We sell radio-control parts online and want our own fast, standard-size digital servo for steering 1/10-scale cars.
Most returns in this class are stripped gears and burnt-out motors, and each one costs us the margin on several sales.

1. We expect to sell 20,000 a year. The packed unit should cost us no more than 30 USD.
2. It fits the standard servo opening of 41 x 20.5 mm and is held by M3 screws with washers on a 49 x 10 mm pattern. The output axis lies on the centreline, 10.25 mm from the middle of the body.
3. It is at most 46 mm high, from underside to output tip, and weighs at most 70 g with its lead.
4. It takes standard 25-tooth arms, 5.9 mm across the spline, held by an M3 screw.
5. It runs on 4.8 to 8.4 V from the receiver, through a three-way plug for 0.64 mm square pins at 2.54 mm pitch.
6. Pulses of 1 to 2 ms, at up to 330 Hz, command 60° each way from neutral at 1.5 ms.
7. At 8.4 V it gives 1.27 N m at stall and a running speed of 0.05 s for 60°.
8. It is rated for 0.42 N m, enough to hold 2 kg on a 20 mm arm, for 10 minutes in still air at 20 °C. The outside stays below 90 °C.
9. Free play at the output is under 1.5°.
10. Full stall torque on a 20 mm arm, or against the end of travel, does no damage.
11. A jammed steering linkage must not burn out the motor.
12. Our returns bench can change any gear with hand tools and no soldering.
13. A 20 N pull on the lead, in the parcel or in the car, does not reach the electrical joints.
14. It runs in track dust. No water rating is needed.

**Design reasoning**

**What the numbers ask for**

Running 60° in 0.05 s is 1,200°/s, or 200 rpm. Stall torque on a 20 mm arm is 1.27 / 0.02 = 64 N at the arm. Returns come from overload, so I size the gears, bearings and stops for stall. The motor's heat is sized for the rated 0.42 N m.

**Motor at one end, sensor under the output**

A motor directly under the output would push the position sensor to another axis, and gear play would then come between sensor and arm. So the motor stands at the far end, 19.5 mm from the output, and the potentiometer sits under the output and is driven by it directly.

The motor is a brushed coreless type, 17 mm across, running 29,500 rpm free at 8.4 V. It has no iron teeth to cog around neutral. A brushless motor would avoid brush wear, but it needs a third half-bridge and commutation, which works against the 30 USD.

**Four stages on three axes**

At 200 rpm out, a reduction of 124:1 runs the motor at 24,800 rpm. It then still has 17.6 x (1 - 24.8/29.5) = 2.8 mN m for friction.

Three stages would mean fewer gears. The last stage, 11:31 at module 0.5, already fills the width: its wheel is 16.2 mm across in a 17.4 mm room. The remaining 44:1 in two stages needs 12:80 each, and at module 0.3 that wheel is 24 mm across. So there are four stages: 12:48, 12:48, 12:33 and 11:31.

The first and third gears share a centre pin. The second gear stands over the motor pinion. Its wheel is shaped like a hat and drops round the tower that covers the pinion, which saves 3.1 mm of height.

**Steel, hardened where the load asks for it**

At stall the last pinion carries about 0.48 N m, or 0.48 / 0.00275 = 175 N at its teeth. Over 3 mm of face, with a form factor of 0.3, bending is 175 / (3 x 0.5 x 0.3) = 390 MPa. Plastic or brass teeth would bend or strip.

The first mesh sees only 7.4 N, with a flank pressure near 700 MPa. 42CrMo4 as sold bears about 750 MPa, so that pair skips hardening and saves cost. The second mesh reaches about 1,250 MPa, so every gear from there on is case-hardened 16MnCr5.

The wheels and pinions are turned and hobbed. In each compound gear the pinion's teeth run on, turned down, into a broached hole in the wheel, so the tooth flanks carry the torque. The output gear combines wheel, stop lug, spline, bearing pocket and sensor slot. At 20,000 a year, metal injection moulding forms all of these together, and only the thread and the bearing seats need machining.

**Carrying the arm's load**

One ball bearing, 6 x 10 x 3, sits in the top cover. The other, 5 x 11 x 3, sits inside the underside of the output wheel, where it adds no height. Their middles are 7.05 mm apart.

With 64 N at the spline tip plus the tooth load, each bearing taken in its own worst direction, the upper one takes 64 x 13.6 / 7.05 + 37 = 160 N of its static 218 N. The lower one takes 64 x 6.55 / 7.05 + 137 = 196 N of 276 N.

The lower bearing rides on a hollow nylon post of the gear deck. Bending at the post's root is 196 x 1.5 / 10.1 = 29 MPa. A raised bridge makes the deck 2.6 mm thick there.

**A case that takes heat and stays cheap**

Holding 0.42 N m takes 4.9 x 0.42 / 1.27 = 1.6 A. In 1.3 ohm, with ripple, that is about 3.7 W. Through a nylon wall 1.47 mm thick round the can, this would cost 3.7 x 0.00147 / (0.3 x 0.00077) = 24 K. So the middle case is aluminium, and the motor slides into it on heat-sink paste.

The middle case has nearly one section throughout, so it is extruded, sawn, milled at both ends and bored for the motor. The top cover, bottom cover and gear deck are full of seats and ribs. In aluminium each would be a long milling job at twice the density. They are moulded in 30% glass-filled nylon.

**Keeping play small with moulded parts**

The deck holds the motor's nose and the centre pin's lower bush, so one piece sets the 9 mm centres of the first mesh. Lips on the deck are a push fit in the top cover and line up the upper seats. All seats stay within a 0.11 mm zone, and the moulds' core pins are corrected from first shots. The compound gears run on 2 mm hardened pins, with bores of 2.02 mm, or 2.03 mm for the first. The potentiometer's slit blade springs in its slot and leaves no play.

**End of travel and jams**

A lug on the output wheel meets ribs in the top cover at 90° each way. At stall it presses with 1.27 / 0.00583 = 218 N on 1.9 x 2.05 mm, or 56 MPa. The controller stops at 80°.

A shunt limits the motor to a mean of 4.9 A. That gives 13.3 mN m, and 13.3 x 124 x 0.77 = 1.27 N m at the output. A blocked motor is cut off after 0.6 s, and a thermistor under the motor cradle guards against slow heating.

**Board, wires and lead**

The board lies low beside the motor. Fences on the bottom cover keep it off the motor, and a foam pad holds it up against the case. Two wires run under the motor to its terminals and three rise to the potentiometer. None crosses a moving joint. The lead leaves through a rubber grommet, which the bottom cover squeezes by 0.5 mm onto the cores.

**Assembly and service**

The deck is built up first, with bush, second pin, potentiometer, first gear, centre pin and motor. It slides into the case with its wires soldered on. The second, output and third gears follow with grease, then the top cover. The board is soldered outside the case and folded in, the bottom cover goes on, and four 2 x 28 mm screws from below clamp everything.

For a gear change those screws come out and the cover lifts off, because the bearings' inner rings are only a push fit. Three gears lift away. The first slides out sideways once the centre pin and the motor screw on that side are out. The motor pinion is pressed on its shaft, and the motor's wires are soldered, so that gear stays with the motor.

**Check against the brief**

- Cost: not costed. The extruded case, moulded covers, moulded output gear, unhardened first mesh and brushed motor serve it. Quotes for 20,000 a year must show 30 USD, packed, before release.
- Opening: missed in part. The body is 40.5 x 20 mm, but the grommet stands out 2.4 mm, so a closed opening needs a notch of 8.5 x 2.5 mm. The lead must leave through the bottom cover's underside instead, with its grommet flush, and then needs room to bend below the servo.
- Mounting pattern and output position: met, with 4.6 mm holes at 49 x 10 mm for the M3 screws, and the axis 10.25 mm from the middle. The tabs span 56.6 mm, slightly more than the usual 54 to 55.
- Height: met, 41.8 mm. Up to the limit of 46 mm, that leaves 4.2 mm underneath for the 1.5 mm thick lead to bend. Mass: met, 58 g against 70 g.
- Spline, arm screw and plug: met, with 25 teeth on 5.9 mm, an M3 thread, and three ways at 2.54 mm for 0.64 mm pins.
- Supply: the motor suits 4.8 to 8.4 V; the board is to be tested over that range. At 4.8 V the free speed falls to about 0.074 s for 60° at best.
- Pulse response: to be tested with the controller's program. The mechanical travel of 90° each way allows it.
- Stall torque: 1.27 N m by calculation. The 77% efficiency is to be tested. If it is lower, the current limit must rise.
- Running speed: 0.05 s, as long as friction at the motor stays under 2.8 mN m. To be tested.
- Holding: about 12 minutes estimated, with the case limited to 80 °C, but from 3.7 W in a cold winding. At 100 °C copper has 1.31 times the resistance, which makes 4.9 W, so the 10 minutes aren't shown. The time must be worked out again, then tested.
- Play: under 1° estimated, to be tested.
- Stall on a 20 mm arm: to be tested. The bearings stay within their static ratings by a factor of about 1.4, but the first mesh has little margin, and the last one sees 437 x √(175 / (3 x 5.5) x 1.35) = 1,650 MPa on its flanks. Case-hardened steel bears about 1,500 MPa for good, so the number of stalls it survives must be worked out. The first pair must be hardened if its flanks mark.
- Stall against the stops: 56 MPa, where moist glass-filled nylon bears about 100 MPa at 20 °C but less at 80 °C; to be tested hot. There is no clutch or buffer, so crash shocks and a full-speed hit reach the gears. This stays open: their peak torque must be worked out, and a buffer or clutch added if the teeth can't bear it.
- Jam: cut-off after 0.6 s, to be tested.
- Gear change: missed in part. The three compound gears and the output gear change with hand tools, but a new motor pinion means unsoldering the motor. The motor's wires must plug into the board, with 5 A contacts, so that motor and pinion are changed as one; this adds some cost.
- Lead pull: missed by calculation. Squeezed by a tenth, rubber of 5 MPa with a friction of 0.5 holds 14 mm² of lead with 5 x 0.1 x 14 x 0.5 = 3.5 N, not 20 N. The grommet must be moulded onto the lead in the insulation's own plastic instead of rubber, so that the two fuse and its inner flange takes the pull; to be tested.
- Dust: to be tested. The seams have lips and the upper bearing has shields, but nothing is sealed.

**Next**

The lead's exit, its moulded grommet and the motor's plug are not in the model that follows yet, and each holds up its release.

1. Lay out the lead's new exit with its grommet, and pull it with 20 N.
2. Place the motor's plug, and change a motor on the bench.

design.py (build123d, millimetres) builds the pieces and their assembly, and ends with product, the parts list, where each made piece names the folder of its shop programs. Its other words: bodies: what moves as one, the first standing still; joins: how the copies of a body hold; joints: a tree, each at 0 in the pose drawn; stops: copies that meet at the end of a range; couples: gears, screws, belts and cables; cables: drawn only; order: each copy with the way it comes from, and how far; show: about six seconds of the product at work; in_place: wound, tied or threaded where it sits; yearly: how many are made in a year; spec: the ratings, loads, sizes and flows of such a product; drives: what moves each axis; tools: tool points with their payload; tolerances: datums, sizes and fits that matter, by piece. Part 1 of 2:

FILE: design.py
"""Standard-size coreless digital servo: 40.5 x 20 x 37.5 mm, 1.27 N m, 0.05 s for 60 degrees at 8.4 V."""

from collections import namedtuple
from functools import cache
from math import acos, asin, cos, hypot, pi, radians, sin, sqrt, tan

from build123d import *


# The four case pieces share one origin, the middle of the servo's underside.
CASE_L, CASE_W, CASE_R = 40.5, 20, 0.8
LOW_SEAM, HIGH_SEAM, TOP = 5.4, 24.7, 37.5
WALL, DRAFT, EDGE_R, BLEND_R = 1.3, 0.5, 0.35, 0.3
SEAM_PLAY = 0.05  # a side, round the bottom cover's lip
SCREW_X, SCREW_Y = 17.6, 7.3
SCREWS = [(sx * SCREW_X, sy * SCREW_Y) for sx in (-1, 1) for sy in (-1, 1)]
SCREW_D, SCREW_L, SCREW_HEAD, SCREW_HEAD_H, SCREW_HOLE = 2, 28, 3.8, 1.6, 2.3

# Gear train, 124:1: module, teeth, profile shift, face width, backlash of the mesh.
# With the play on the pins and in the bearings, the output's backlash is under 1 degree
Gear = namedtuple("Gear", "module teeth shift face backlash")
MOTOR_PINION, FIRST_WHEEL = Gear(0.3, 12, 0.3, 2.1, 0.05), Gear(0.3, 48, -0.3, 1, 0.05)
FIRST_PINION, SECOND_WHEEL = Gear(0.3, 12, 0.3, 2, 0.03), Gear(0.3, 48, -0.3, 1.2, 0.03)
SECOND_PINION, THIRD_WHEEL = Gear(0.4, 12, 0.3, 2.65, 0.025), Gear(0.4, 33, -0.3, 1.8, 0.025)
THIRD_PINION, OUTPUT_WHEEL = Gear(0.5, 11, 0.3, 3.4, 0.025), Gear(0.5, 31, -0.3, 4.5, 0.025)
PRESSURE_ANGLE, ROOT_FILLET = 20, 0.38  # the fillet in modules
OUTPUT_X = -10.25
CENTRE_X = OUTPUT_X + OUTPUT_WHEEL.module * (OUTPUT_WHEEL.teeth + THIRD_PINION.teeth) / 2
MOTOR_X = CENTRE_X + FIRST_WHEEL.module * (FIRST_WHEEL.teeth + MOTOR_PINION.teeth) / 2
AXIS_POSITION = 0.11  # zone of each moulded seat, from the centre pin's
TRAVEL = 90  # from neutral to each stop; pulses of 1 to 2 ms command 60 of it

# Compound gears: each pinion's teeth run on, turned down, as a serrated spigot that is pressed into its wheel's broached hole
PIN_D, CENTRE_PIN_L, SECOND_PIN_L, PIN_PRESS, GEAR_BORE = 2, 14, 8, 0.02, 2.02
FIRST_BORE = 2.03  # the thin first pinion closes most as it is pressed into its wheel
Serration = namedtuple("Serration", "pinion minor major")
FIRST_SPIGOT, SECOND_SPIGOT, THIRD_SPIGOT = Serration(FIRST_PINION, 3.3, 3.9), Serration(SECOND_PINION, 4.4, 5.1), Serration(THIRD_PINION, 5, 5.9)
SPIGOT_PRESS = 0.02  # over the crests; the flanks carry the torque
PRESS = 0.03  # of bushes and the upper bearing in nylon
THRUST = 0.15  # a spigot stands so far out of its wheel
END_PLAY, LEAD_IN = 0.1, 0.15  # each pin's gears have three times END_PLAY in all
HAT_D, HAT_BORE, HAT_H, HAT_ROOF, HAT_CHAMFER = 9.6, 7.6, 4.3, 1.2, 0.3
BUSH_D, BUSH_L, BUSH_BORE, BUSH_PROUD = 4, 2.4, 2.01, 0.1  # a straight knurl holds them in the nylon; drawn smooth
DECK_BUSH_Z = HIGH_SEAM + THRUST - BUSH_L
FIRST_Z = DECK_BUSH_Z + BUSH_L + END_PLAY
THIRD_Z = FIRST_Z + THRUST + FIRST_WHEEL.face + FIRST_PINION.face + END_PLAY
COVER_BUSH_Z = THIRD_Z + THIRD_PINION.face + THIRD_WHEEL.face + THRUST + END_PLAY
HAT_Z = COVER_BUSH_Z - 2 * END_PLAY - SECOND_PINION.face - HAT_H
SECOND_Z = HAT_Z + HAT_H - HAT_ROOF - THRUST
PIN_WELL_D, PIN_WELL_TOP = 2.3, DECK_BUSH_Z + CENTRE_PIN_L + 0.15  # the centre pin runs right through both its bushes

# Output gear
SPLINE_TEETH, SPLINE_D, SPLINE_ROOT, SPLINE_LAND, SPLINE_L = 25, 5.9, 5.1, 0.12, 4.2  # standard 25T servo spline
SPLINE_TOP, SPLINE_CHAMFER = 41.8, 0.5
ARM_THREAD, ARM_THREAD_L, ARM_DRILL, ARM_DRILL_L, ARM_SINK = 3, 5, 2.5, 6.2, 4.1  # M3 for the arm's screw
OUTPUT_Z, HUB_D = 26.7, 6.8
# At stall on a 20 mm arm the upper bearing takes up to 160 N of its static 218 N, and the lower one 196 N of its 276 N.
Bearing = namedtuple("Bearing", "bore outside width ring")
UPPER_BEARING, LOWER_BEARING = Bearing(6, 10, 3, 0.4), Bearing(5, 11, 3, 0.9)  # MR106ZZ, and an open L-1150 that runs in the gears' grease
UPPER_BEARING_Z, BEARING_PRESS = COVER_BUSH_Z + BUSH_PROUD, 0.01  # the press takes 0.006 of the lower bearing's 0.008 to 0.013 of clearance
# Both inner rings are a push fit, so that the cover and the output gear lift off by hand.
JOURNAL_D, BEARING_POST_D, OUTPUT_PLAY = UPPER_BEARING.bore - 0.005, LOWER_BEARING.bore - 0.01, 0.1
RELIEF_D, RELIEF_H = 9, 0.2  # clears the lower bearing's inner ring and cage
SLOT_W, SLOT_L, SLOT_H = 1.5, 4.2, 2  # drives the potentiometer
STOP_LUG_W, STOP_LUG_R, STOP_LUG_H = 2.6, 6.9, 2.3  # stands on the wheel, opposite the teeth that work

# Top cover
EAVES, RIDGE, RIDGE_X = 33.2, 36.1, -5.5
HOOD_W, HOOD_DRAFT, HOOD_END, SLOPE_END, HOOD_WALL = 16.6, 4, 13.7, 18.6, 1.2
STEP_X, STEP_TOP = -19, 36.4
BOSS_D, BOSS_H, BOSS_LEAN, BOSS_BLEND, SHAFT_HOLE = 12.2, 0.6, 55, 0.5, 6.4
SCALLOP_R, SCALLOP_AT = 1.4, 6.3
LABEL_X, LABEL_L, LABEL_W, LABEL_R, LABEL_T, LABEL_SINK = 6.8, 10.8, 13.6, 2, 0.1, 0.2
TAB_SPAN, TAB_W, TAB_T, TAB_R = 56.6, 19.7, 2.8, 2
MOUNT_X, MOUNT_Y, MOUNT_D, MOUNT_SLOT = 49, 10, 4.6, 2.7  # standard servo mount, 49 x 10; a closed cut-out of 41 x 20.5 takes a notch 8.5 x 2.5 for grommet and lead
GUSSET_L, GUSSET_H, GUSSET_W = 4, 1.3, 0.9
POST_D, PILOT_D, PILOT_L, SEAT_WALL = 4, 1.6, 6.6, 1
RIB = 0.8
STOP_Z, STOP_BACK, STOP_BUTTRESS = OUTPUT_Z + OUTPUT_WHEEL.face + 0.25, 3, 5  # the last two from the output's axis

# Middle case
RIM, RECESS_R, HIGH_RECESS, LOW_RECESS = 0.8, 1.6, 3, 1
CRADLE_D, CRADLE_RAW, CRADLE_LEAD, HORN_X, HORN_Y = 17.06, 16.4, 0.3, 16.5, 5.2  # the motor slides in on heat-sink paste
CHANNEL_D, CHANNEL_BOSS, CHANNEL_SLIT, PROFILE_R = 2.4, 5.4, 1.5, 0.5
NOTCH_W, NOTCH_H = 6.4, 4.4
LEDGE_Z, BOARD_TOP = HIGH_SEAM - HIGH_RECESS, LOW_SEAM + LOW_RECESS

# Gear deck
DECK_T, SKIRT, LIP, LIP_H = 1.3, 1, 0.8, 0.9
DECK_PLAY, DECK_HOLE = 0.1, 2.2  # the play is a side in the case, so that the motor, which the deck carries, finds its cradle
SIDE_LIPS, END_LIP = ((-15, -8.2), (8.6, 15)), 9.6
BRIDGE_X0, BRIDGE_X1, BRIDGE_W, BRIDGE_H = -14.6, -7.6, 16.2, 1.3  # ends short of the first wheel, which slides in past it
TOWER_D, TOWER_ROOM, TOWER_WINDOW, TOWER_ROOF, TOWER_FLOOR = 7, 5.02, 1.3, 26.5, 0.8  # the room is also the seat of the motor's nose
MOTOR_RING, MOTOR_BOSS, MOTOR_SCREW_HOLE, SHOULDER_D, SLEEVE_D = 9.4, 4, 1.8, 5.8, 7.2

# Bottom cover
HEAD_SINK, HEAD_ROOM, HEAD_BOSS = 2.2, 4.1, 6.1
BOARD_RIB_X, BOARD_RIB_L, BOARD_GAP, BOARD_PLAY, FENCE_LEAD = -0.8, 1.2, 0.2, 0.1, 0.4  # ribs and bosses end BOARD_GAP under the board
PAD_X, PAD_Z, PAD_L, PAD_W, PAD_T, PAD_R = -10.5, 1.7, 9, 11, 4, 1  # squeezed to 3.7, and to 2.7 under the parts, it holds the board up against the case

# Motor 17 x 20 and potentiometer
MOTOR_D, MOTOR_CAN_L, MOTOR_CAP_D, MOTOR_L, MOTOR_SHAFT, MOTOR_SHAFT_L = 17, 14.5, 16, 18, 2, 4.6
MOTOR_KNURL = 2.03  # over the crests of the shaft's end, which bite into the pinion; drawn smooth
MOTOR_NOSE, MOTOR_NOSE_H, MOTOR_TAG, MOTOR_TAG_Y = 5, 1, (1.6, 0.3, 2), 6
MOTOR_SCREW_Y, MOTOR_SCREW_D, MOTOR_SCREW_L, MOTOR_SCREW_HEAD, MOTOR_SCREW_HEAD_H, MOTOR_THREAD_L = 5.5, 1.6, 5, 3.2, 1.3, 2.8
MOTOR_SCREWS = [(MOTOR_X, side * MOTOR_SCREW_Y) for side in (-1, 1)]
CUP_D, CUP_L, CUP_WALL, CUP_DISC, CUP_RIM, AIR_GAP, COMMUTATOR_D, COMMUTATOR_L = 14.8, 12.4, 0.6, 0.8, 1.6, 0.2, 3, 2.2
POT_Z, POT_BODY, POT_PLATE, POT_SCREW_Y, POT_EAR = 19.8, (11, 9.4, 4.8), 0.6, 6.5, 3.6
POT_BUSH, POT_BUSH_H, POT_SHAFT, POT_TIP = 5, 3, 3, 31.6
POT_BLADE, POT_SLIT, POT_SLIT_L = 1.53, 0.4, 4.5  # the slit blade springs in the output gear's slot, and leaves no play
POT_LUG, POT_LUG_X, POT_LUG_PITCH = (0.3, 1, 1.6), 4, 2.5
POT_SCREW_D, POT_SCREW_L, POT_SCREW_HEAD, POT_SCREW_HEAD_H, POT_PILOT = 1.7, 5, 3.2, 1.4, 1.35

# Control board, with the holes for its wires
BOARD_X0, BOARD_X1, BOARD_W, BOARD_T, BOARD_NOTCH = -17.6, 0.8, 16.4, 1, 2.2
LEAD_HOLES, LEAD_HOLE_D = [(-15.2, y) for y in (-2.1, 0, 2.1)], 0.9  # signal, plus, ground
MOTOR_HOLES, MOTOR_HOLE_D = [(-4.8, y) for y in (-2.5, 2.5)], 0.8
POT_HOLES, POT_HOLE_D = [(x, 5.6) for x in (-13.2, -11.3, -9.4)], 0.6  # 3.3 V, wiper, ground

# Lead, grommet and plug
CORE_D, MOTOR_WIRE_D, POT_WIRE_D = 1.5, 0.9, 0.7
WIRE_BEND, WIRE_LANE, WIRE_STEP, MOTOR_WIRE_Z = 2.7, -8.25, 0.75, 2.4  # of the inner wires' loops, which let the board come 18 out of the case
LEAD_Z = LOW_SEAM + NOTCH_H / 2
GROMMET_FLANGE, GROMMET_IN, GROMMET_OUT = 0.8, 0.9, 2.4
GROMMET_SQUEEZE = 0.5  # the bottom cover squeezes its waist by this, onto the lead
PLUG_L, PLUG_W, PLUG_T, PLUG_CAP, PLUG_PITCH = 14.5, 7.9, 2.7, 4.8, 2.54  # three-way servo plug for 0.64 square pins
CONTACT, CONTACT_L, PLUG_NOSE, PLUG_MOUTH = 1.7, 10, 0.8, 1.1
PLUG_AT = Location((-26, -3.1, 2.75), (-21, 18, -7))
TIE_AT, TIE_W, TIE_H, TIE_D, TIE_TURNS, TIE_PITCH = (-64.3, 0, 8.9), 7, 9, 0.9, 3, 1.1

UP, DOWN = (Align.CENTER, Align.CENTER, Align.MIN), (Align.CENTER, Align.CENTER, Align.MAX)


def level(z):
    return Plane.XY.offset(z)


def tip_d(gear):
    return gear.module * (gear.teeth + 2 + 2 * gear.shift)


def root_d(gear):
    return tip_d(gear) - 4.5 * gear.module


def toothed(gear):
    """Outline of an involute spur gear with filleted roots, with a tooth on +x."""
    alpha, pitch = radians(PRESSURE_ANGLE), 2 * pi / gear.teeth
    base = gear.module * gear.teeth / 2 * cos(alpha)
    root, tip, blend = root_d(gear) / 2, tip_d(gear) / 2, ROOT_FILLET * gear.module
    thickness = gear.module * (pi / 2 + 2 * gear.shift * tan(alpha)) - gear.backlash / 2

    def half(r):
        roll = acos(min(base / r, 1))
        return thickness / (gear.module * gear.teeth) + tan(alpha) - alpha - tan(roll) + roll

    def point(r, angle):
        return r * cos(angle), r * sin(angle)

    # The fillet meets the flank at the radius foot, and the root circle at the angle toe from the tooth's middle.
    foot = sqrt((root + blend) ** 2 - blend**2)
    toe = half(base) + asin(blend / (root + blend))
    if foot > base:
        foot = hypot(base, sqrt((root + blend) ** 2 - base**2) - blend)
        toe = half(root + blend) + blend / base
    start = max(foot, base)

    with BuildSketch() as outline:
        with BuildLine():
            for k in range(gear.teeth):
                for side in (-1, 1):
                    flank = [point(r, k * pitch + side * half(r)) for r in (foot, start, (start + tip) / 2, tip)]
                    RadiusArc(point(root, k * pitch + side * toe), flank[0], -side * blend)
                    if start > foot:
                        Line(*flank[:2])
                    ThreePointArc(*flank[1:])
                RadiusArc(point(tip, k * pitch - half(tip)), point(tip, k * pitch + half(tip)), -tip)
                RadiusArc(point(root, k * pitch + toe), point(root, (k + 1) * pitch - toe), -root)
        make_face()
    return outline.sketch


def phase(pinion):
    """A pinion with an even count is turned half a pitch into mesh."""
    return 0 if pinion.teeth % 2 else 180 / pinion.teeth


def serrated_hole(spigot, z=0):
    """The hole that a wheel has for its pinion's turned-down teeth."""
    teeth = toothed(spigot.pinion)
    with BuildSketch(level(z)) as hole:
        add(teeth, rotation=phase(spigot.pinion))
        Circle(spigot.major / 2, mode=Mode.INTERSECT)
        Circle(spigot.minor / 2)
    return hole.sketch


def half_section(*points):
    """A closed outline of (radius, z) corners, to be revolved about z."""
    with BuildSketch(Plane.XZ) as section:
        Polygon(*points, align=None)
    return section.sketch


def bore_section(d, z0, z1, lead=LEAD_IN):
    """Half section of a through bore with a lead-in at each end."""
    r = d / 2
    return half_section((0, z0), (r + lead, z0), (r, z0 + lead), (r, z1 - lead), (r + lead, z1), (0, z1))


def plan(z, inset=0, radius=CASE_R):
    """The case's footprint at height z, less inset all round."""
    with BuildSketch(level(z)) as outline:
        RectangleRounded(CASE_L - 2 * inset, CASE_W - 2 * inset, radius)
    return outline.sketch


def discs(z, d, *places):
    with BuildSketch(level(z)) as outline:
        with Locations(*places):
            Circle(d / 2)
    return outline.sketch


def corner_posts(z, d=POST_D):
    """Four posts round the case screws, each run out into its corner."""
    with BuildSketch(level(z)) as posts:
        with GridLocations(2 * SCREW_X + d, 2 * SCREW_Y + d, 2, 2):
            RectangleRounded(2 * d, 2 * d, d / 2)
    return posts.sketch


def gabled_block(inset):
    """The lower storey of the top cover, whose roof rises from both ends to a ridge."""
    with BuildPart() as block:
        extrude(plan(HIGH_SEAM, inset, CASE_R if not inset else PROFILE_R), RIDGE - HIGH_SEAM + 1, taper=DRAFT)
        with BuildSketch(Plane.XZ):
            end = CASE_L / 2
            Polygon((-end, 0), (end, 0), (end, EAVES - inset), (RIDGE_X, RIDGE - inset), (-end, EAVES - inset), align=None)
        extrude(amount=CASE_W, both=True, mode=Mode.INTERSECT)
        if not inset:
            fillet([e for e in block.edges() if e.bounding_box().min.Z > EAVES - 0.5 and abs(e.center().Y) + abs(e.center().X - RIDGE_X) > 1], EDGE_R)
    return block.part


def hood_block(inset):
    """The gear hood: round about the output, sloped over the motor."""
    foot, top = EAVES - 1.5, TOP - inset
    half = HOOD_W / 2 + (TOP - foot) * tan(radians(HOOD_DRAFT)) - inset
    fall = (TOP - EAVES) / (SLOPE_END - HOOD_END)
    back = inset * hypot(1, fall) / fall
    with BuildPart() as block:
        with BuildSketch(level(foot)):
            with BuildLine():
                nose = ThreePointArc((OUTPUT_X, half), (OUTPUT_X - half, 0), (OUTPUT_X, -half))
                Polyline(nose @ 1, (CASE_L, -half), (CASE_L, half), nose @ 0)
            make_face()
        extrude(amount=top - foot, taper=HOOD_DRAFT)
        with BuildSketch(Plane.XZ):
            toe = SLOPE_END + 0.7 - back
            Polygon((-CASE_L, 0), (toe, 0), (toe, EAVES - 0.7 * fall), (HOOD_END - back - 1, TOP + fall), (-CASE_L, TOP + fall), align=None)
        extrude(amount=CASE_W, both=True, mode=Mode.INTERSECT)
        if not inset:
            fillet([e for e in block.edges() if e.bounding_box().min.Z > foot + 0.2 and e.bounding_box().max.Z > TOP - 0.1 or abs(e.center().X - toe) < 0.1 and abs(e.center().Y) > 1], EDGE_R)
    return block.part


def step_block(inset):
    """The square step round the hood's nose."""
    foot = EAVES - 1.5
    spread = (STEP_TOP - foot) * tan(radians(HOOD_DRAFT)) - inset
    with BuildPart() as block:
        with BuildSketch(level(foot)):
            with Locations((STEP_X - spread, 0)):
                RectangleRounded(RIDGE_X - STEP_X, HOOD_W + 2 * spread, CASE_R, align=(Align.MIN, Align.CENTER))
        extrude(amount=STEP_TOP - inset - foot, taper=HOOD_DRAFT)
        if not inset:
            fillet(block.edges().group_by(Axis.Z)[-1], EDGE_R)
    return block.part


def output_boss():
    """The low mound round the spline, with four scallops and rounded edges."""
    with BuildPart() as boss:
        with Locations((OUTPUT_X, 0, TOP)):
            Cone(BOSS_D / 2, BOSS_D / 2 - BOSS_H * tan(radians(BOSS_LEAN)), BOSS_H, align=UP)
            with PolarLocations(SCALLOP_AT, 4):
                Cone(SCALLOP_R, SCALLOP_R + BOSS_H, BOSS_H, align=UP, mode=Mode.SUBTRACT)
        fillet([e for e in boss.edges() if e.bounding_box().size.Z > BOSS_H / 2 and e.geom_type != GeomType.LINE], 2 * BOSS_BLEND)
        fillet(boss.edges().group_by(Axis.Z)[-1], BOSS_BLEND)
    return boss.part


@cache
def top_cover_skin():
    """The top cover's outside as one solid."""
    with BuildPart() as skin:
        with BuildSketch(level(HIGH_SEAM)):
            RectangleRounded(TAB_SPAN, TAB_W, TAB_R)
            with GridLocations(MOUNT_X, MOUNT_Y, 2, 2):
                Circle(MOUNT_D / 2, mode=Mode.SUBTRACT)
            with GridLocations(TAB_SPAN, MOUNT_Y, 2, 2):
                Rectangle(TAB_SPAN - MOUNT_X, MOUNT_SLOT, mode=Mode.SUBTRACT)
        extrude(amount=TAB_T)
        fillet(skin.edges().group_by(Axis.Z)[-1], 0.2)
        with BuildSketch(Plane.XZ):
            toe, face = CASE_L / 2 + GUSSET_L, HIGH_SEAM + TAB_T
            Polygon((-toe, face), (toe, face), (CASE_L / 2 - 0.2, face + GUSSET_H), (0.2 - CASE_L / 2, face + GUSSET_H), align=None)
        extrude(amount=GUSSET_W / 2, both=True)
        add([gabled_block(0), hood_block(0), step_block(0)])
        on_tabs = skin.edges().filter_by(Axis.Y).filter_by_position(Axis.Z, face - 0.01, face + 0.01)
        fillet([e for e in on_tabs if abs(abs(e.center().X) - CASE_L / 2) < 0.1], BLEND_R)  # the tabs' roots
        add(output_boss())
        with BuildSketch(level(TOP)):
            with Locations((LABEL_X, 0)):
                RectangleRounded(LABEL_L + 0.4, LABEL_W + 0.4, LABEL_R + 0.2)
        extrude(amount=-LABEL_SINK, mode=Mode.SUBTRACT)
    return skin.part


def end_stops():
    """Two ribs from the side walls, each with a flat face for the stop lug and a buttress behind it"""
    face = STOP_LUG_W / 2
    with BuildSketch(level(STOP_Z)) as stops:
        with Locations((OUTPUT_X + face, 0)):
            Rectangle(STOP_BACK - face, CASE_W, align=(Align.MIN, Align.CENTER))
            Rectangle(STOP_BUTTRESS - face, 2 * STOP_LUG_R, align=(Align.MIN, Align.CENTER))
        with Locations((OUTPUT_X, 0)):
            Circle(UPPER_BEARING.outside / 2 + 0.05, mode=Mode.SUBTRACT)
            Rectangle(CASE_L, UPPER_BEARING.outside - 0.4, mode=Mode.SUBTRACT)
    return stops.sketch


def top_cover_room():
    """The gear room, less the posts, seats and ribs that stand in it"""
    roof, seat_d = TOP - HOOD_WALL, UPPER_BEARING.outside + 2 * SEAT_WALL
    with BuildPart() as room:
        add([gabled_block(WALL), hood_block(HOOD_WALL), step_block(HOOD_WALL)])
        extrude(corner_posts(HIGH_SEAM), roof - HIGH_SEAM, taper=-DRAFT, mode=Mode.SUBTRACT)
        extrude(discs(UPPER_BEARING_Z, seat_d, (OUTPUT_X, 0)), roof - UPPER_BEARING_Z, mode=Mode.SUBTRACT)
        extrude(discs(UPPER_BEARING_Z, BUSH_D + 2 * SEAT_WALL, (CENTRE_X, 0), (MOTOR_X, 0)), roof - UPPER_BEARING_Z, mode=Mode.SUBTRACT)
        with BuildSketch(level(UPPER_BEARING_Z + 1)):
            Rectangle(CASE_L, RIB)
            with Locations((CENTRE_X, 0), (MOTOR_X, 0)):
                Rectangle(RIB, CASE_W)
        extrude(amount=roof - UPPER_BEARING_Z, mode=Mode.SUBTRACT)
        extrude(end_stops(), roof - STOP_Z, mode=Mode.SUBTRACT)
    return room.part


def blind_seat(d, z0, z1, lead=0.25):
    """Half section of a blind seat that opens at z0, with a lead-in."""
    way = 1 if z1 > z0 else -1
    return half_section((0, z0), (d / 2 + lead, z0), (d / 2, z0 + way * lead), (d / 2, z1), (0, z1))


def seat_tool(d, z0, z1, lead=0.25):
    with BuildPart() as tool:
        revolve(blind_seat(d, z0, z1, lead), Axis.Z)
    return tool.part


@cache
def make_top_cover():
    with BuildPart() as cover:
        add(top_cover_skin())
        add(top_cover_room(), mode=Mode.SUBTRACT)
        with Locations((OUTPUT_X, 0)):
            seat_top = UPPER_BEARING_Z + UPPER_BEARING.width
            add(seat_tool(UPPER_BEARING.outside - PRESS, UPPER_BEARING_Z, seat_top), mode=Mode.SUBTRACT)
        extrude(discs(seat_top, UPPER_BEARING.bore + 4 * UPPER_BEARING.ring, (OUTPUT_X, 0)), RELIEF_H, mode=Mode.SUBTRACT)
        extrude(discs(seat_top, SHAFT_HOLE, (OUTPUT_X, 0)), TOP + BOSS_H - seat_top, mode=Mode.SUBTRACT)
        with Locations((CENTRE_X, 0), (MOTOR_X, 0)):
            add(seat_tool(BUSH_D - PRESS, UPPER_BEARING_Z, COVER_BUSH_Z + BUSH_L), mode=Mode.SUBTRACT)
        extrude(discs(COVER_BUSH_Z, PIN_WELL_D, (CENTRE_X, 0)), PIN_WELL_TOP - COVER_BUSH_Z, mode=Mode.SUBTRACT)
        with Locations(*SCREWS):
            add(seat_tool(PILOT_D, HIGH_SEAM, HIGH_SEAM + PILOT_L), mode=Mode.SUBTRACT)
    return cover.part


def case_profile(z=LOW_SEAM):
    """The extruded section: motor cradle, board bay and four open screw channels"""
    with BuildSketch(level(z)) as profile:
        with Locations((MOTOR_X - CASE_L / 2, 0)):
            Rectangle(CASE_L, CASE_W - 2 * WALL)
        Rectangle(CASE_L - 2 * WALL, CASE_W, mode=Mode.INTERSECT)
        with Locations((MOTOR_X, 0)):
            Circle(CRADLE_D / 2 + WALL, mode=Mode.SUBTRACT)
        with Locations(*SCREWS[:2]):
            Circle(CHANNEL_BOSS / 2, mode=Mode.SUBTRACT)
        fillet(profile.vertices(), PROFILE_R)
        with Locations((MOTOR_X, 0)):
            Circle(CRADLE_RAW / 2)
        with Locations((CASE_L / 2 - WALL, 0)):
            RectangleRounded(CASE_L / 2 - WALL - HORN_X, 2 * SCREW_Y, PROFILE_R, align=(Align.MAX, Align.CENTER))
        with Locations((HORN_X, 0)):
            Rectangle(4, 2 * HORN_Y)
        with Locations(*SCREWS):
            Circle(CHANNEL_D / 2)
        for x, y in SCREWS[:2]:
            with Locations(Location((x, y), 45 if y < 0 else -45)):
                Rectangle(CHANNEL_BOSS, CHANNEL_SLIT, align=(Align.MIN, Align.CENTER))
    return plan(z) - profile.sketch


def make_middle_case():
    with BuildPart() as case:
        extrude(case_profile(), HIGH_SEAM - LOW_SEAM, dir=(0, 0, 1))
        extrude(plan(LEDGE_Z, RIM, RECESS_R), HIGH_RECESS, mode=Mode.SUBTRACT)
        extrude(plan(LOW_SEAM, RIM, RECESS_R), LOW_RECESS, mode=Mode.SUBTRACT)
        with Locations((MOTOR_X, 0)):
            add(seat_tool(CRADLE_D, LEDGE_Z, LOW_SEAM, CRADLE_LEAD), mode=Mode.SUBTRACT)
        with Locations((-CASE_L / 2, 0, LOW_SEAM)):
            Box(2 * WALL + 1, NOTCH_W, NOTCH_H, align=UP, mode=Mode.SUBTRACT)
    return case.part


@cache
def bottom_cover_skin():
    with BuildPart() as skin:
        extrude(plan(LOW_SEAM), -LOW_SEAM, taper=DRAFT)
        fillet(skin.edges().group_by(Axis.Z)[0], EDGE_R)
    return skin.part


@cache
def make_bottom_cover():
    wall, rest, fence = RIM + SEAM_PLAY + LIP, BOARD_TOP - BOARD_T - BOARD_GAP, BOARD_X1 + BOARD_PLAY
    with BuildPart() as cover:
        add(bottom_cover_skin())
        extrude(plan(LOW_SEAM, RIM + SEAM_PLAY, RECESS_R), LOW_RECESS - 0.1)
        chamfer(cover.edges().group_by(Axis.Z)[-1], 0.2)
        extrude(plan(BOARD_TOP, wall), WALL - BOARD_TOP, taper=DRAFT, mode=Mode.SUBTRACT)
        with Locations((-CASE_L / 2, 0, LOW_SEAM)):  # room for the grommet
            Box(6, NOTCH_W + 2 * GROMMET_FLANGE + 0.4, LOW_RECESS, align=UP, mode=Mode.SUBTRACT)
        with BuildSketch(level(WALL)):  # land for the pad
            with Locations((PAD_X, 0)):
                RectangleRounded(PAD_L, PAD_W, PAD_R)
        extrude(amount=PAD_Z - WALL)
        with BuildPart():  # screw bosses, board ribs, and two fences that keep the board from the motor
            extrude(discs(WALL, HEAD_BOSS, *SCREWS), rest - WALL, taper=DRAFT)
            extrude(corner_posts(rest), BOARD_TOP - rest)
            with BuildSketch(level(WALL)):
                with Locations(*[(BOARD_RIB_X, side * (CASE_W / 2 - wall)) for side in (-1, 1)]):
                    Rectangle(SKIRT, 2 * BOARD_RIB_L)
            extrude(amount=rest - WALL, taper=DRAFT)
            for side in (-1, 1):
                with BuildSketch(Plane.XZ.offset(side * (CASE_W / 2 - wall))):
                    top = BOARD_TOP - 0.1
                    Polygon((fence, WALL), (fence + SKIRT + 0.1, WALL), (fence + SKIRT, top), (fence + FENCE_LEAD, top), (fence, top - FENCE_LEAD), align=None)
                extrude(amount=BOARD_RIB_L, both=True)
            extrude(plan(0, wall - 0.4, RECESS_R - 0.4), BOARD_TOP, mode=Mode.INTERSECT)
        extrude(discs(0, HEAD_ROOM, *SCREWS), HEAD_SINK, mode=Mode.SUBTRACT)
        extrude(discs(0, SCREW_HOLE, *SCREWS), BOARD_TOP, mode=Mode.SUBTRACT)
    return cover.part


@cache
def make_gear_deck():
    under, tower_top, inset = HIGH_SEAM - DECK_T, SECOND_Z - END_PLAY, RIM + DECK_PLAY
    pot_screws = [(OUTPUT_X, side * POT_SCREW_Y) for side in (-1, 1)]
    with BuildPart() as deck:
        extrude(plan(LEDGE_Z, inset, RECESS_R), HIGH_RECESS)
        chamfer(deck.edges().group_by(Axis.Z)[0], 0.15)
        with BuildSketch(level(LEDGE_Z)):
            RectangleRounded(CASE_L - 2 * (inset + SKIRT), CASE_W - 2 * (inset + SKIRT), PROFILE_R)
            with Locations(*SCREWS):
                Circle(POST_D / 2, mode=Mode.SUBTRACT)
            with Locations((CENTRE_X, 0)):
                Circle(BUSH_D / 2 + SEAT_WALL, mode=Mode.SUBTRACT)
                Rectangle(RIB, CASE_W, mode=Mode.SUBTRACT)
            with Locations((MOTOR_X, 0)):
                Circle(MOTOR_RING / 2, mode=Mode.SUBTRACT)
                SlotCenterToCenter(2 * MOTOR_SCREW_Y, MOTOR_BOSS, rotation=90, mode=Mode.SUBTRACT)
                Rectangle(RIB, CASE_W, mode=Mode.SUBTRACT)
        extrude(amount=under - LEDGE_Z, mode=Mode.SUBTRACT)
        # Sleeve and screw bosses for the potentiometer
        extrude(discs(under, SLEEVE_D, (OUTPUT_X, 0)), POT_Z - under, taper=DRAFT)
        extrude(discs(under, POT_EAR, *pot_screws), POT_Z - under, taper=DRAFT)
        # Lips that are a push fit in the top cover, and keep its bearing and bushes in line with the deck's
        with BuildSketch(level(HIGH_SEAM)):
            with Locations(*[(side * (CASE_L / 2 - WALL - LIP / 2), 0) for side in (-1, 1)]):
                Rectangle(LIP, END_LIP)
            for x0, x1 in SIDE_LIPS:
                with Locations(*[((x0 + x1) / 2, side * (CASE_W / 2 - WALL - LIP / 2)) for side in (-1, 1)]):
                    Rectangle(x1 - x0, LIP)
        extrude(amount=LIP_H)
        chamfer(deck.edges().group_by(Axis.Z)[-1], 0.15)
        # Post for the lower bearing, on a raised bridge that carries its load to the side lips
        with BuildSketch(level(HIGH_SEAM)):
            with Locations((BRIDGE_X0, 0)):
                Rectangle(BRIDGE_X1 - BRIDGE_X0, BRIDGE_W, align=(Align.MIN, Align.CENTER))
        extrude(amount=BRIDGE_H)
        extrude(discs(HIGH_SEAM, SHOULDER_D, (OUTPUT_X, 0)), OUTPUT_Z - HIGH_SEAM)
        extrude(discs(OUTPUT_Z, BEARING_POST_D, (OUTPUT_X, 0)), LOWER_BEARING.width - 0.1)
        chamfer(deck.edges().group_by(Axis.Z)[-1], 0.2)
        with Locations((OUTPUT_X, 0)):
            add(seat_tool(POT_BUSH + 0.1, POT_Z, POT_Z + POT_BUSH_H), mode=Mode.SUBTRACT)
        extrude(discs(POT_Z, POT_SHAFT + 0.2, (OUTPUT_X, 0)), TOP - POT_Z, mode=Mode.SUBTRACT)
        # Tower over the motor pinion, open toward the first wheel
        extrude(discs(HIGH_SEAM, TOWER_D, (MOTOR_X, 0)), tower_top - HIGH_SEAM, taper=2 * DRAFT)
        extrude(tower_window(LEDGE_Z), TOWER_ROOF - LEDGE_Z, mode=Mode.SUBTRACT)
        extrude(discs(LEDGE_Z, MOTOR_SCREW_HOLE, *MOTOR_SCREWS), HIGH_RECESS, mode=Mode.SUBTRACT)
        with Locations((MOTOR_X, 0)):
            add(seat_tool(TOWER_ROOM, LEDGE_Z, under), mode=Mode.SUBTRACT)
            add(seat_tool(PIN_D - PIN_PRESS, tower_top, TOWER_ROOF + TOWER_FLOOR, LEAD_IN), mode=Mode.SUBTRACT)
        with Locations((CENTRE_X, 0)):
            add(seat_tool(BUSH_D - PRESS, HIGH_SEAM, DECK_BUSH_Z), mode=Mode.SUBTRACT)
        extrude(discs(LEDGE_Z, DECK_HOLE, *SCREWS), HIGH_RECESS, mode=Mode.SUBTRACT)
        with Locations(*pot_screws):
            add(seat_tool(POT_PILOT, POT_Z, HIGH_SEAM + BRIDGE_H, 0.2), mode=Mode.SUBTRACT)
    return deck.part


def tower_window(z):
    """The motor pinion's room, and its opening toward the first wheel."""
    with BuildSketch(level(z)) as window:
        with Locations((MOTOR_X, 0)):
            Circle(TOWER_D / 2 + 0.1)
        with Locations((MOTOR_X - TOWER_WINDOW, 0)):
            Rectangle(TOWER_D, 2 * TOWER_D, align=(Align.MIN, Align.CENTER), mode=Mode.SUBTRACT)
        with Locations((MOTOR_X, 0)):
            Circle(TOWER_ROOM / 2)
    return window.sketch


def make_output_gear():
    seat_z, length = UPPER_BEARING_Z - OUTPUT_PLAY - OUTPUT_Z, SPLINE_TOP - OUTPUT_Z
    seat_top, seat_r = seat_z + OUTPUT_PLAY + UPPER_BEARING.width, JOURNAL_D / 2
    pocket_r, tip = (LOWER_BEARING.outside - BEARING_PRESS) / 2, SPLINE_D / 2
    with BuildPart() as gear:
        extrude(toothed(OUTPUT_WHEEL), OUTPUT_WHEEL.face)
        revolve(half_section((0, OUTPUT_WHEEL.face), (HUB_D / 2 + 0.02, OUTPUT_WHEEL.face), (HUB_D / 2, seat_z), (seat_r, seat_z), (seat_r, seat_top), (tip, seat_top + 0.2),
                             (tip, length - SPLINE_CHAMFER), (tip - SPLINE_CHAMFER, length), (0, length)), Axis.Z)
        with BuildSketch(level(OUTPUT_WHEEL.face)):  # the stop lug
            with Locations((-SLOT_L / 2, 0)):
                Rectangle(STOP_LUG_R, STOP_LUG_W, align=(Align.MAX, Align.CENTER))
            Circle(STOP_LUG_R, mode=Mode.INTERSECT)
        extrude(amount=STOP_LUG_H)
        with BuildSketch(level(length)):  # the spline's grooves
            mouth = (pi * SPLINE_D / SPLINE_TEETH - SPLINE_LAND) / 2
            with PolarLocations(0, SPLINE_TEETH):
                Polygon((SPLINE_ROOT / 2, -SPLINE_LAND / 2), (tip, -mouth), (tip, mouth), (SPLINE_ROOT / 2, SPLINE_LAND / 2), align=None)
                Polygon((tip, -mouth), (tip + 0.1, -mouth), (tip + 0.1, mouth), (tip, mouth), align=None)
        extrude(amount=-SPLINE_L, mode=Mode.SUBTRACT)
        sink, drilled = (ARM_SINK - ARM_THREAD) / 2, length - ARM_DRILL_L
        revolve(half_section((0, length), (ARM_SINK / 2, length), (ARM_THREAD / 2, length - sink), (ARM_THREAD / 2, length - ARM_THREAD_L), (ARM_DRILL / 2, length - ARM_THREAD_L),
                             (ARM_DRILL / 2, drilled), (0, drilled - ARM_DRILL / 2 / tan(radians(70)))), Axis.Z, mode=Mode.SUBTRACT)
        revolve(blind_seat(2 * pocket_r, 0, LOWER_BEARING.width, LEAD_IN), Axis.Z, mode=Mode.SUBTRACT)
        extrude(discs(LOWER_BEARING.width, RELIEF_D, (0, 0)), RELIEF_H, mode=Mode.SUBTRACT)
        with BuildSketch(level(LOWER_BEARING.width + RELIEF_H)):
            SlotOverall(SLOT_L, SLOT_W)
        extrude(amount=SLOT_H, mode=Mode.SUBTRACT)
    return gear.part


def pinion_outline(spigot, spigot_l):
    """Radius and z of a pinion's blank, from the plain ring at the spigot's end to the far end of the teeth."""
    gear, crest = spigot.pinion, (spigot.major + SPIGOT_PRESS) / 2
    return [(root_d(gear) / 2 - 0.05, spigot_l), (crest, spigot_l - 2 * THRUST), (crest, 0), (tip_d(gear) / 2, 0), (tip_d(gear) / 2, -gear.face)]


def pinion(spigot, spigot_l, bore=GEAR_BORE):
    """Full teeth from z = 0 down, and above them the spigot for the wheel."""
    gear = spigot.pinion
    with BuildPart() as part:
        extrude(toothed(gear), spigot_l)
        revolve(half_section((0, 0), (0, spigot_l), *pinion_outline(spigot, spigot_l)[:3]), Axis.Z, mode=Mode.INTERSECT)
        extrude(toothed(gear), -gear.face)
        revolve(bore_section(bore, -gear.face, spigot_l, 0.1), Axis.Z, mode=Mode.SUBTRACT)
    return part.part


def wheel(gear, spigot):
    """The pinion goes in from above, and stops on that face."""
    with BuildPart() as part:
        extrude(toothed(gear), gear.face)
        extrude(serrated_hole(spigot), gear.face, mode=Mode.SUBTRACT)
        add(seat_tool(spigot.minor, gear.face, 0, LEAD_IN), mode=Mode.SUBTRACT)
    return part.part


def make_first_pinion():
    return pinion(FIRST_SPIGOT, FIRST_WHEEL.face + THRUST, FIRST_BORE)


def make_second_pinion():
    return pinion(SECOND_SPIGOT, HAT_ROOF + THRUST)


def make_third_pinion():
    return pinion(THIRD_SPIGOT, THIRD_WHEEL.face + THRUST)


def make_first_wheel():
    return wheel(FIRST_WHEEL, FIRST_SPIGOT)


def make_third_wheel():
    return wheel(THIRD_WHEEL, THIRD_SPIGOT)


def make_motor_pinion():
    with BuildPart() as part:
        extrude(toothed(MOTOR_PINION), MOTOR_PINION.face)
        revolve(bore_section(MOTOR_SHAFT, 0, MOTOR_PINION.face, 0.1), Axis.Z, mode=Mode.SUBTRACT)
    return part.part


def make_second_wheel():
    with BuildPart() as hat:
        extrude(toothed(SECOND_WHEEL), SECOND_WHEEL.face)
        Cylinder(HAT_D / 2, HAT_H, align=UP)
        chamfer(hat.edges().group_by(Axis.Z)[-1], HAT_CHAMFER)
        Cylinder(HAT_BORE / 2, HAT_H - HAT_ROOF, align=UP, mode=Mode.SUBTRACT)
        extrude(serrated_hole(SECOND_SPIGOT), HAT_H, mode=Mode.SUBTRACT)
        add(seat_tool(SECOND_SPIGOT.minor, HAT_H, 0, LEAD_IN), mode=Mode.SUBTRACT)
    return hat.part


def make_pin_bush():
    with BuildPart() as bush:
        Cylinder(BUSH_D / 2, BUSH_L, align=UP)
        chamfer(bush.edges().filter_by(GeomType.CIRCLE), LEAD_IN)
        revolve(bore_section(BUSH_BORE, 0, BUSH_L), Axis.Z, mode=Mode.SUBTRACT)
    return bush.part


def make_control_board():
    with BuildPart() as board:
        with BuildSketch() as outline:
            with Locations((BOARD_X0, 0)):
                Rectangle(BOARD_X1 - BOARD_X0, BOARD_W, align=(Align.MIN, Align.CENTER))
            add(corner_posts(0, 2 * BOARD_NOTCH), mode=Mode.SUBTRACT)
            for holes, d in ((LEAD_HOLES, LEAD_HOLE_D), (MOTOR_HOLES, MOTOR_HOLE_D), (POT_HOLES, POT_HOLE_D)):
                with Locations(*holes):
                    Circle(d / 2, mode=Mode.SUBTRACT)
        extrude(amount=BOARD_T)
    return board.part


def grommet_section(x, grow, height=NOTCH_H):
    with BuildSketch(Plane.YZ.offset(x)) as outline:
        Rectangle(NOTCH_W + 2 * grow, height + grow, align=(Align.CENTER, Align.MIN))
        if grow:
            fillet(outline.vertices().group_by(Axis.Y)[-1], grow)
    return outline.sketch


def make_grommet():
    with BuildPart() as grommet:
        extrude(grommet_section(0, 0, NOTCH_H + GROMMET_SQUEEZE), WALL)
        extrude(grommet_section(WALL, GROMMET_FLANGE), GROMMET_IN)
        extrude(grommet_section(0, GROMMET_FLANGE), -GROMMET_OUT, taper=8)
        with BuildSketch(Plane.YZ):
            with Locations((0, LEAD_Z - LOW_SEAM)):
                SlotOverall(3 * CORE_D, CORE_D)
        extrude(amount=GROMMET_OUT + WALL, both=True, mode=Mode.SUBTRACT)
    return grommet.part


def make_label():
    with BuildPart() as label:
        with BuildSketch():
            RectangleRounded(LABEL_L, LABEL_W, LABEL_R)
        extrude(amount=LABEL_T)
    return label.part


def make_insulating_pad():
    with BuildPart() as pad:
        with BuildSketch():
            RectangleRounded(PAD_L, PAD_W, PAD_R)
        extrude(amount=PAD_T)
    return pad.part


# Bought parts


def make_bearing_inner(size):
    with BuildPart() as ring:
        Cylinder(size.bore / 2 + size.ring, size.width, align=UP)
        revolve(bore_section(size.bore, 0, size.width, 0.1), Axis.Z, mode=Mode.SUBTRACT)
    return ring.part


def make_bearing_outer(size):
    """The outer ring, with balls, cage and shields as one ring inside it."""
    with BuildPart() as ring:
        Cylinder(size.outside / 2, size.width, align=UP)
        chamfer(ring.edges().filter_by(GeomType.CIRCLE), 0.1)
        Cylinder(size.bore / 2 + size.ring + 0.03, size.width, align=UP, mode=Mode.SUBTRACT)
        with Locations((0, 0, 0), (0, 0, size.width)):
            Cylinder(size.outside / 2 - size.ring, 0.3, mode=Mode.SUBTRACT)
    return ring.part


def make_pin(d, length):
    with BuildPart() as pin:
        Cylinder(d / 2, length, align=UP)
        chamfer(pin.edges().filter_by(GeomType.CIRCLE), LEAD_IN)
    return pin.part


def make_screw(d, length, head_d, head_h, tapping=True):
    """Pan head with a cross recess; a tapping screw is pointed."""
    point_l, point_r = (0.8 * d, 0.1 * d) if tapping else (0.12 * d, 0.38 * d)
    with BuildPart() as screw:
        Cylinder(head_d / 2, head_h, align=UP)
        fillet(screw.edges().group_by(Axis.Z)[-1], head_h / 2)
        revolve(half_section((0, 0), (d / 2, 0), (d / 2, point_l - length), (point_r, -length), (0, -length)), Axis.Z)
        with BuildSketch(level(head_h)):
            Rectangle(head_d * 0.55, d / 4)
            Rectangle(d / 4, head_d * 0.55)
        extrude(amount=-0.6 * head_h, mode=Mode.SUBTRACT)
    return screw.part


def make_motor():
    """Steel can with a pilot nose and two tapped holes, inner magnet, and the brush cap with two tags. The front face is z = 0."""
    with BuildPart() as motor:
        Cylinder(MOTOR_D / 2, MOTOR_CAN_L, align=DOWN)
        fillet(motor.edges().group_by(Axis.Z)[-1], 0.5)
        Cylinder(MOTOR_CAP_D / 2, MOTOR_L, align=DOWN)
        Cylinder(MOTOR_NOSE / 2, MOTOR_NOSE_H, align=UP)
        with GridLocations(0, 2 * MOTOR_SCREW_Y, 1, 2):
            Cylinder(MOTOR_SCREW_D / 2, MOTOR_THREAD_L, align=DOWN, mode=Mode.SUBTRACT)
        with Locations((0, -MOTOR_TAG_Y, -MOTOR_L), (0, MOTOR_TAG_Y, -MOTOR_L)):
            Box(*MOTOR_TAG, align=DOWN)
        outer, inner = CUP_D / 2 + AIR_GAP, CUP_D / 2 - CUP_WALL - AIR_GAP
        rim, magnet, floor = -CUP_RIM + 0.5, CUP_DISC + 0.4 - CUP_RIM - CUP_L, -CUP_RIM - CUP_L - 0.4
        revolve(half_section((0, magnet), (inner, magnet), (inner, rim), (outer, rim), (outer, floor), (COMMUTATOR_D / 2 + AIR_GAP, floor),
                             (COMMUTATOR_D / 2 + AIR_GAP, floor - COMMUTATOR_L), (0, floor - COMMUTATOR_L)), Axis.Z, mode=Mode.SUBTRACT)
        with Locations((0, 0, MOTOR_NOSE_H)):
            Cylinder(MOTOR_SHAFT / 2 + 0.02, MOTOR_L - 1, align=DOWN, mode=Mode.SUBTRACT)
    return motor.part


def make_motor_rotor():
    """Shaft, self-supporting copper cup and commutator."""
    with BuildPart() as rotor:
        with Locations((0, 0, -CUP_RIM)):
            Cylinder(CUP_D / 2, CUP_L, align=DOWN)
            Cylinder(CUP_D / 2 - CUP_WALL, CUP_L - CUP_DISC, align=DOWN, mode=Mode.SUBTRACT)
        with Locations((0, 0, -CUP_RIM - CUP_L)):
            Cylinder(COMMUTATOR_D / 2, COMMUTATOR_L, align=DOWN)
        with Locations((0, 0, MOTOR_SHAFT_L)):
            Cylinder(MOTOR_SHAFT / 2, MOTOR_SHAFT_L + MOTOR_L - 2, align=DOWN)
            Cylinder(MOTOR_KNURL / 2, MOTOR_PINION.face, align=DOWN)
        chamfer(rotor.edges().group_by(Axis.Z)[-1], LEAD_IN)
    return rotor.part


def make_potentiometer():
    """Body with a two-eared mounting plate, pilot bush and three lugs. The plate's face is z = 0."""
    with BuildPart() as pot:
        with BuildSketch():
            RectangleRounded(*POT_BODY[:2], 1.5)
        extrude(amount=-POT_BODY[2])
        with BuildSketch():
            SlotCenterToCenter(2 * POT_SCREW_Y, POT_EAR, rotation=90)
            with GridLocations(0, 2 * POT_SCREW_Y, 1, 2):
                Circle(POT_SCREW_D / 2 + 0.1, mode=Mode.SUBTRACT)
        extrude(amount=-POT_PLATE)
        Cylinder(POT_BUSH / 2, POT_BUSH_H - 0.2, align=UP)
        with Locations(*[(POT_LUG_X, k * POT_LUG_PITCH, -POT_BODY[2]) for k in (-1, 0, 1)]):
            Box(*POT_LUG, align=DOWN)
        with Locations((0, 0, 1 - POT_BODY[2])):
            Cylinder(POT_SHAFT / 2 + 0.02, POT_BODY[2] + POT_BUSH_H, align=UP, mode=Mode.SUBTRACT)
    return pot.part


def make_potentiometer_shaft():
    tip = POT_TIP - POT_Z
    with BuildPart() as shaft:
        with Locations((0, 0, tip)):
            Cylinder(POT_SHAFT / 2, tip + POT_BODY[2] - 1.1, align=DOWN)
        chamfer(shaft.edges().group_by(Axis.Z)[-1], LEAD_IN)
        with Locations(*[(0, side * (POT_BLADE + POT_SHAFT) / 2, tip) for side in (-1, 1)]):
            Box(POT_SHAFT, POT_SHAFT, SLOT_H + 0.2, align=DOWN, mode=Mode.SUBTRACT)
        with Locations((0, 0, tip)):
            Box(2 * POT_SHAFT, POT_SLIT, POT_SLIT_L, align=DOWN, mode=Mode.SUBTRACT)
        chamfer(shaft.edges().filter_by(Axis.X).group_by(Axis.Z)[-1].sort_by(Axis.Y)[::3], 0.1)
    return shaft.part


def make_plug_housing():
    """The mating face is x = 0; two bevels key the plug in the receiver."""
    with BuildPart() as plug:
        Box(PLUG_L - PLUG_CAP, PLUG_W, PLUG_T, align=(Align.MAX, Align.CENTER, Align.CENTER))
        chamfer(plug.edges().filter_by(Axis.X).group_by(Axis.Z)[-1], 0.5)
        with Locations((-PLUG_L, 0, 0)):
            Box(PLUG_CAP - 0.25, PLUG_W, PLUG_T, align=(Align.MIN, Align.CENTER, Align.CENTER))
            Box(PLUG_CAP, PLUG_W - 0.6, PLUG_T - 0.5, align=(Align.MIN, Align.CENTER, Align.CENTER))
        with BuildSketch(Plane.YZ.offset(-PLUG_NOSE)):
            with GridLocations(PLUG_PITCH, 0, 3, 1):
                Rectangle(CONTACT, CONTACT)
        extrude(amount=-PLUG_L, mode=Mode.SUBTRACT)
        with BuildSketch(Plane.YZ):
            with GridLocations(PLUG_PITCH, 0, 3, 1):
                Rectangle(PLUG_MOUTH, PLUG_MOUTH)
        extrude(amount=-PLUG_NOSE, mode=Mode.SUBTRACT)
    return plug.part


def make_plug_contact():
    with BuildPart() as contact:
        Box(CONTACT_L, CONTACT, CONTACT, align=(Align.MAX, Align.CENTER, Align.CENTER))
        Box(CONTACT_L * 0.6, 0.64, 0.64, align=(Align.MAX, Align.CENTER, Align.CENTER), mode=Mode.SUBTRACT)
    return contact.part


def make_twist_tie():
    angles = [2 * pi * k / 8 for k in range(8 * TIE_TURNS + 1)]
    with BuildPart() as tie:
        with BuildLine():
            path = Spline(*[((a / 2 / pi - TIE_TURNS / 2) * TIE_PITCH, TIE_W / 2 * sin(a), -TIE_H / 2 * cos(a)) for a in angles])
        with BuildSketch(Plane(path @ 0, z_dir=path % 0)):
            Circle(TIE_D / 2)
        sweep(path=path, is_frenet=True)
    return tie.part


def meshed(x, z, gear=None, inverted=False):
    """A gear's place."""
    return Location((x, 0, z), (180 * inverted, 0, phase(gear) if gear else 0))

if __name__ == "__main__":
    bush, contact = make_pin_bush(), make_plug_contact()
    case_screw = make_screw(SCREW_D, SCREW_L, SCREW_HEAD, SCREW_HEAD_H)
    pot_screw = make_screw(POT_SCREW_D, POT_SCREW_L, POT_SCREW_HEAD, POT_SCREW_HEAD_H)
    motor_screw = make_screw(MOTOR_SCREW_D, MOTOR_SCREW_L, MOTOR_SCREW_HEAD, MOTOR_SCREW_HEAD_H, tapping=False)
    assembly = Compound(children=[
        Location() * make_middle_case(),  # Middle case-1
        Location() * make_top_cover(),  # Top cover-1
        Location() * make_bottom_cover(),  # Bottom cover-1
        Location() * make_gear_deck(),  # Gear deck-1
        Location((LABEL_X, 0, TOP - LABEL_SINK)) * make_label(),  # Label-1
        Location((MOTOR_X, 0, LEDGE_Z)) * make_motor(),  # Motor-1
        Location((MOTOR_X, 0, LEDGE_Z)) * make_motor_rotor(),  # Motor rotor-1
        *[Location((x, y, HIGH_SEAM)) * motor_screw for x, y in MOTOR_SCREWS],  # Motor screw
        meshed(MOTOR_X, LEDGE_Z + MOTOR_SHAFT_L - MOTOR_PINION.face, MOTOR_PINION) * make_motor_pinion(),  # Motor pinion-1
        meshed(CENTRE_X, FIRST_Z + THRUST) * make_first_wheel(),  # First wheel-1
        meshed(CENTRE_X, FIRST_Z + THRUST + FIRST_WHEEL.face, FIRST_PINION, True) * make_first_pinion(),  # First pinion-1
        meshed(MOTOR_X, HAT_Z) * make_second_wheel(),  # Second wheel-1
        meshed(MOTOR_X, HAT_Z + HAT_H, SECOND_PINION, True) * make_second_pinion(),  # Second pinion-1
        meshed(CENTRE_X, THIRD_Z + THIRD_PINION.face + THIRD_WHEEL.face, inverted=True) * make_third_wheel(),  # Third wheel-1
        meshed(CENTRE_X, THIRD_Z + THIRD_PINION.face) * make_third_pinion(),  # Third pinion-1
        meshed(OUTPUT_X, OUTPUT_Z) * make_output_gear(),  # Output gear-1
        Location((CENTRE_X, 0, DECK_BUSH_Z)) * make_pin(PIN_D, CENTRE_PIN_L),  # Centre pin-1
        Location((MOTOR_X, 0, TOWER_ROOF + TOWER_FLOOR)) * make_pin(PIN_D, SECOND_PIN_L),  # Second pin-1
        Location((CENTRE_X, 0, DECK_BUSH_Z)) * bush,  # Pin bush-1
        Location((CENTRE_X, 0, COVER_BUSH_Z)) * bush,  # Pin bush-2
        Location((MOTOR_X, 0, COVER_BUSH_Z)) * bush,  # Pin bush-3
        Location((OUTPUT_X, 0, UPPER_BEARING_Z)) * make_bearing_inner(UPPER_BEARING),  # Upper bearing inner ring-1
        Location((OUTPUT_X, 0, UPPER_BEARING_Z)) * make_bearing_outer(UPPER_BEARING),  # Upper bearing outer ring-1
        Location((OUTPUT_X, 0, OUTPUT_Z)) * make_bearing_inner(LOWER_BEARING),  # Lower bearing inner ring-1
        Location((OUTPUT_X, 0, OUTPUT_Z)) * make_bearing_outer(LOWER_BEARING),  # Lower bearing outer ring-1
        Location((OUTPUT_X, 0, POT_Z)) * make_potentiometer(),  # Potentiometer-1
        Location((OUTPUT_X, 0, POT_Z)) * make_potentiometer_shaft(),  # Potentiometer shaft-1
        *[Location((OUTPUT_X, side * POT_SCREW_Y, POT_Z - POT_PLATE), (180, 0, 0)) * pot_screw for side in (-1, 1)],  # Sensor screw
        Location((0, 0, BOARD_TOP - BOARD_T)) * make_control_board(),  # Control board-1
        Location((PAD_X, 0, PAD_Z)) * make_insulating_pad(),  # Insulating pad-1
        Location((-CASE_L / 2, 0, LOW_SEAM)) * make_grommet(),  # Grommet-1
        *[Location((x, y, HEAD_SINK), (180, 0, 0)) * case_screw for x, y in SCREWS],  # Case screw
        PLUG_AT * make_plug_housing(),  # Plug housing-1
        *[PLUG_AT * Pos(-PLUG_NOSE, k * PLUG_PITCH, 0) * contact for k in (-1, 0, 1)],  # Plug contact
        Location(TIE_AT) * make_twist_tie(),  # Twist tie-1
    ])

# The lead's run, as x, y, z of its middle core: out of the grommet, twice round the hank, and into the plug.
HANK = [(-26, 0, LEAD_Z), (-30.3, 0, 8.6), (-34.5, 0, 11.4), (-39.5, 0, 13.1), (-46.3, 0, 12.9), (-53.5, 0, 12), (-60, 0, 11.5), (-66, 0, 11.7), (-72.5, 0, 15.2), (-78.4, 0, 18.1),
        (-84.5, 0, 19), (-89.5, 0, 16.2), (-90.3, 0, 11.6), (-86, 0, 8.1), (-78.8, 0, 6.5), (-72, 0, 6.3), (-64.3, 0, 6.3), (-56.8, 0, 5.4), (-50.2, 0, 3.9), (-44.5, 0, 1.9),
        (-39, 2.4, 0.9), (-33, 5.8, 0.9), (-28.5, 7, 5.4), (-33, 6.6, 9.9), (-39, 5.4, 6.9), (-44.5, 3.2, 5.4), (-51, 1.2, 6.3), (-58, 0.3, 7.4), (-64.3, 0, 8), (-71, 0, 8.2), (-77, 0, 8.4), (-83, 0, 9.4), (-87.6, 0, 11.6),
        (-87.8, 0, 15.2), (-83.5, 0, 17), (-78, 0, 15.7), (-71.8, 0, 12.3), (-66, 0, 10), (-60, 0, 9.7), (-52, 0, 9.7), (-46, 0.5, 8.6)]


def way_points(points, ways):
    """Points of a wire, each with the direction that the wire has there."""
    return [["case", [round(v, 2) for v in point], [round(v / hypot(*way), 3) for v in way]] for point, way in zip(points, ways)]


def run(points, first, last):
    """A smooth run through points, with the directions at its two ends."""
    return way_points(points, [first, *[tuple(b - a for a, b in zip(before, after)) for before, after in zip(points, points[2:])], last])


def lead_core(k, colour):
    """Core k (-1, 0, 1) of the flat lead, from its hole in the board to its contact."""
    y = k * CORE_D
    inside = [(*LEAD_HOLES[k + 1], BOARD_TOP), (WALL + GROMMET_IN - CASE_L / 2, y, LEAD_Z), (-GROMMET_OUT - CASE_L / 2, y, LEAD_Z)]
    plug = [tuple((PLUG_AT * Pos(x, k * PLUG_PITCH, 0)).position) for x in (-PLUG_L, -PLUG_NOSE - CONTACT_L)]
    along = tuple(b - a for a, b in zip(*plug))
    through = run(inside + [(x, side + y, z) for x, side, z in HANK] + plug, (-1, 0, 1), along)
    through[1][2] = through[2][2] = [-1, 0, 0]
    through[-2][2] = through[-1][2]
    return {"d": CORE_D, "finish": colour, "through": through}


def motor_wire(k, colour):
    """From the board under the motor, past its tag, and back to it in a loop."""
    (x, y), side, z = MOTOR_HOLES[k], 2 * k - 1, MOTOR_WIRE_Z
    under, tag = BOARD_TOP - BOARD_T, MOTOR_X + MOTOR_TAG[0] / 2
    turn, middle = tag + 1, MOTOR_TAG_Y - WIRE_BEND
    points = [(x, y, under), (x + under - z, y, z), (turn, side * (middle - WIRE_BEND), z), (turn + WIRE_BEND, side * middle, z), (turn, side * MOTOR_TAG_Y, z), (tag, side * MOTOR_TAG_Y, z)]
    ways = [(0, 0, -1), (1, 0, 0), (1, 0, 0), (0, side, 0), (-1, 0, 0), (-1, 0, 0)]
    return {"d": MOTOR_WIRE_D, "finish": colour, "through": way_points(points, ways)}


def sensor_wire(k, colour):
    """From its lug in a flat loop under the potentiometer, and down to the board."""
    (x, y), lug = POT_HOLES[k], (OUTPUT_X + POT_LUG_X, (1 - k) * POT_LUG_PITCH, POT_Z - POT_BODY[2] - POT_LUG[2] + 0.4)
    lane, z = WIRE_LANE + k * WIRE_STEP, lug[2]
    loop = (lug[1] - lane) / 2
    points = [lug, (lug[0] + loop, lane + loop, z), (lug[0], lane, z), (x + WIRE_BEND, lane, z), (x, lane + WIRE_BEND, z), (x, y - WIRE_BEND, z), (x, y, z - WIRE_BEND), (x, y, BOARD_TOP)]
    ways = [(1, 0, 0), (0, -1, 0), (-1, 0, 0), (-1, 0, 0), (0, 1, 0), (0, 1, 0), (0, 0, -1), (0, 0, -1)]
    return {"d": POT_WIRE_D, "finish": colour, "through": way_points(points, ways)}


def hinge(name, x, **more):
    return {"name": name, "type": "hinge", "on": "case", "moves": name, "at": [x, 0, THIRD_Z], "axis": [0, 0, 1], **more}


def stage(follows, drive, small, large, between):
    return {"follows": follows, "drive": drive, "ratio": -large.teeth / small.teeth, "between": between}


def placed_seats(centre, output, *others):
    """Positions of a moulding's seats, from its seam and the seats of centre pin and output."""
    seam = [CENTRE_X, CASE_W / 2 - RIM - 2 * DECK_PLAY, HIGH_SEAM]
    return {"datums": [seam, centre, output], "features": [{"at": at, "position": AXIS_POSITION} for at in (output, *others)]}


def put(*copies, way=1, travel=15):
    return {"put": list(copies), "from": [0, 0, way], "travel": travel}


NYLON = {"material": "PA6-GF30", "finish": "#1c1c1e plastic"}
GEAR_STEEL = {"material": "case-hardening steel 16MnCr5", "finish": "steel"}
TOUGH_STEEL = {"material": "alloy steel 42CrMo4", "finish": "steel"}  # as sold, 30 HRC: its flanks bear 750 MPa, and the first mesh asks 400 at the rating and 700 at stall
MOTOR = "coreless DC motor 17 x 20, knurled shaft 2, 8.4 V, 29500 rpm, stall 17.6 mN m at 6.5 A"
POT = "servo potentiometer 5k linear, 220 degrees, 3 mm shaft with a slit blade"
PLUG = "servo plug, three crimp sockets at 2.54 mm"

product = {
    "name": "Coreless digital servo, standard size",
    "yearly": 20000,
    "pieces": {
        "Top cover": {"folder": "top_cover", **NYLON},
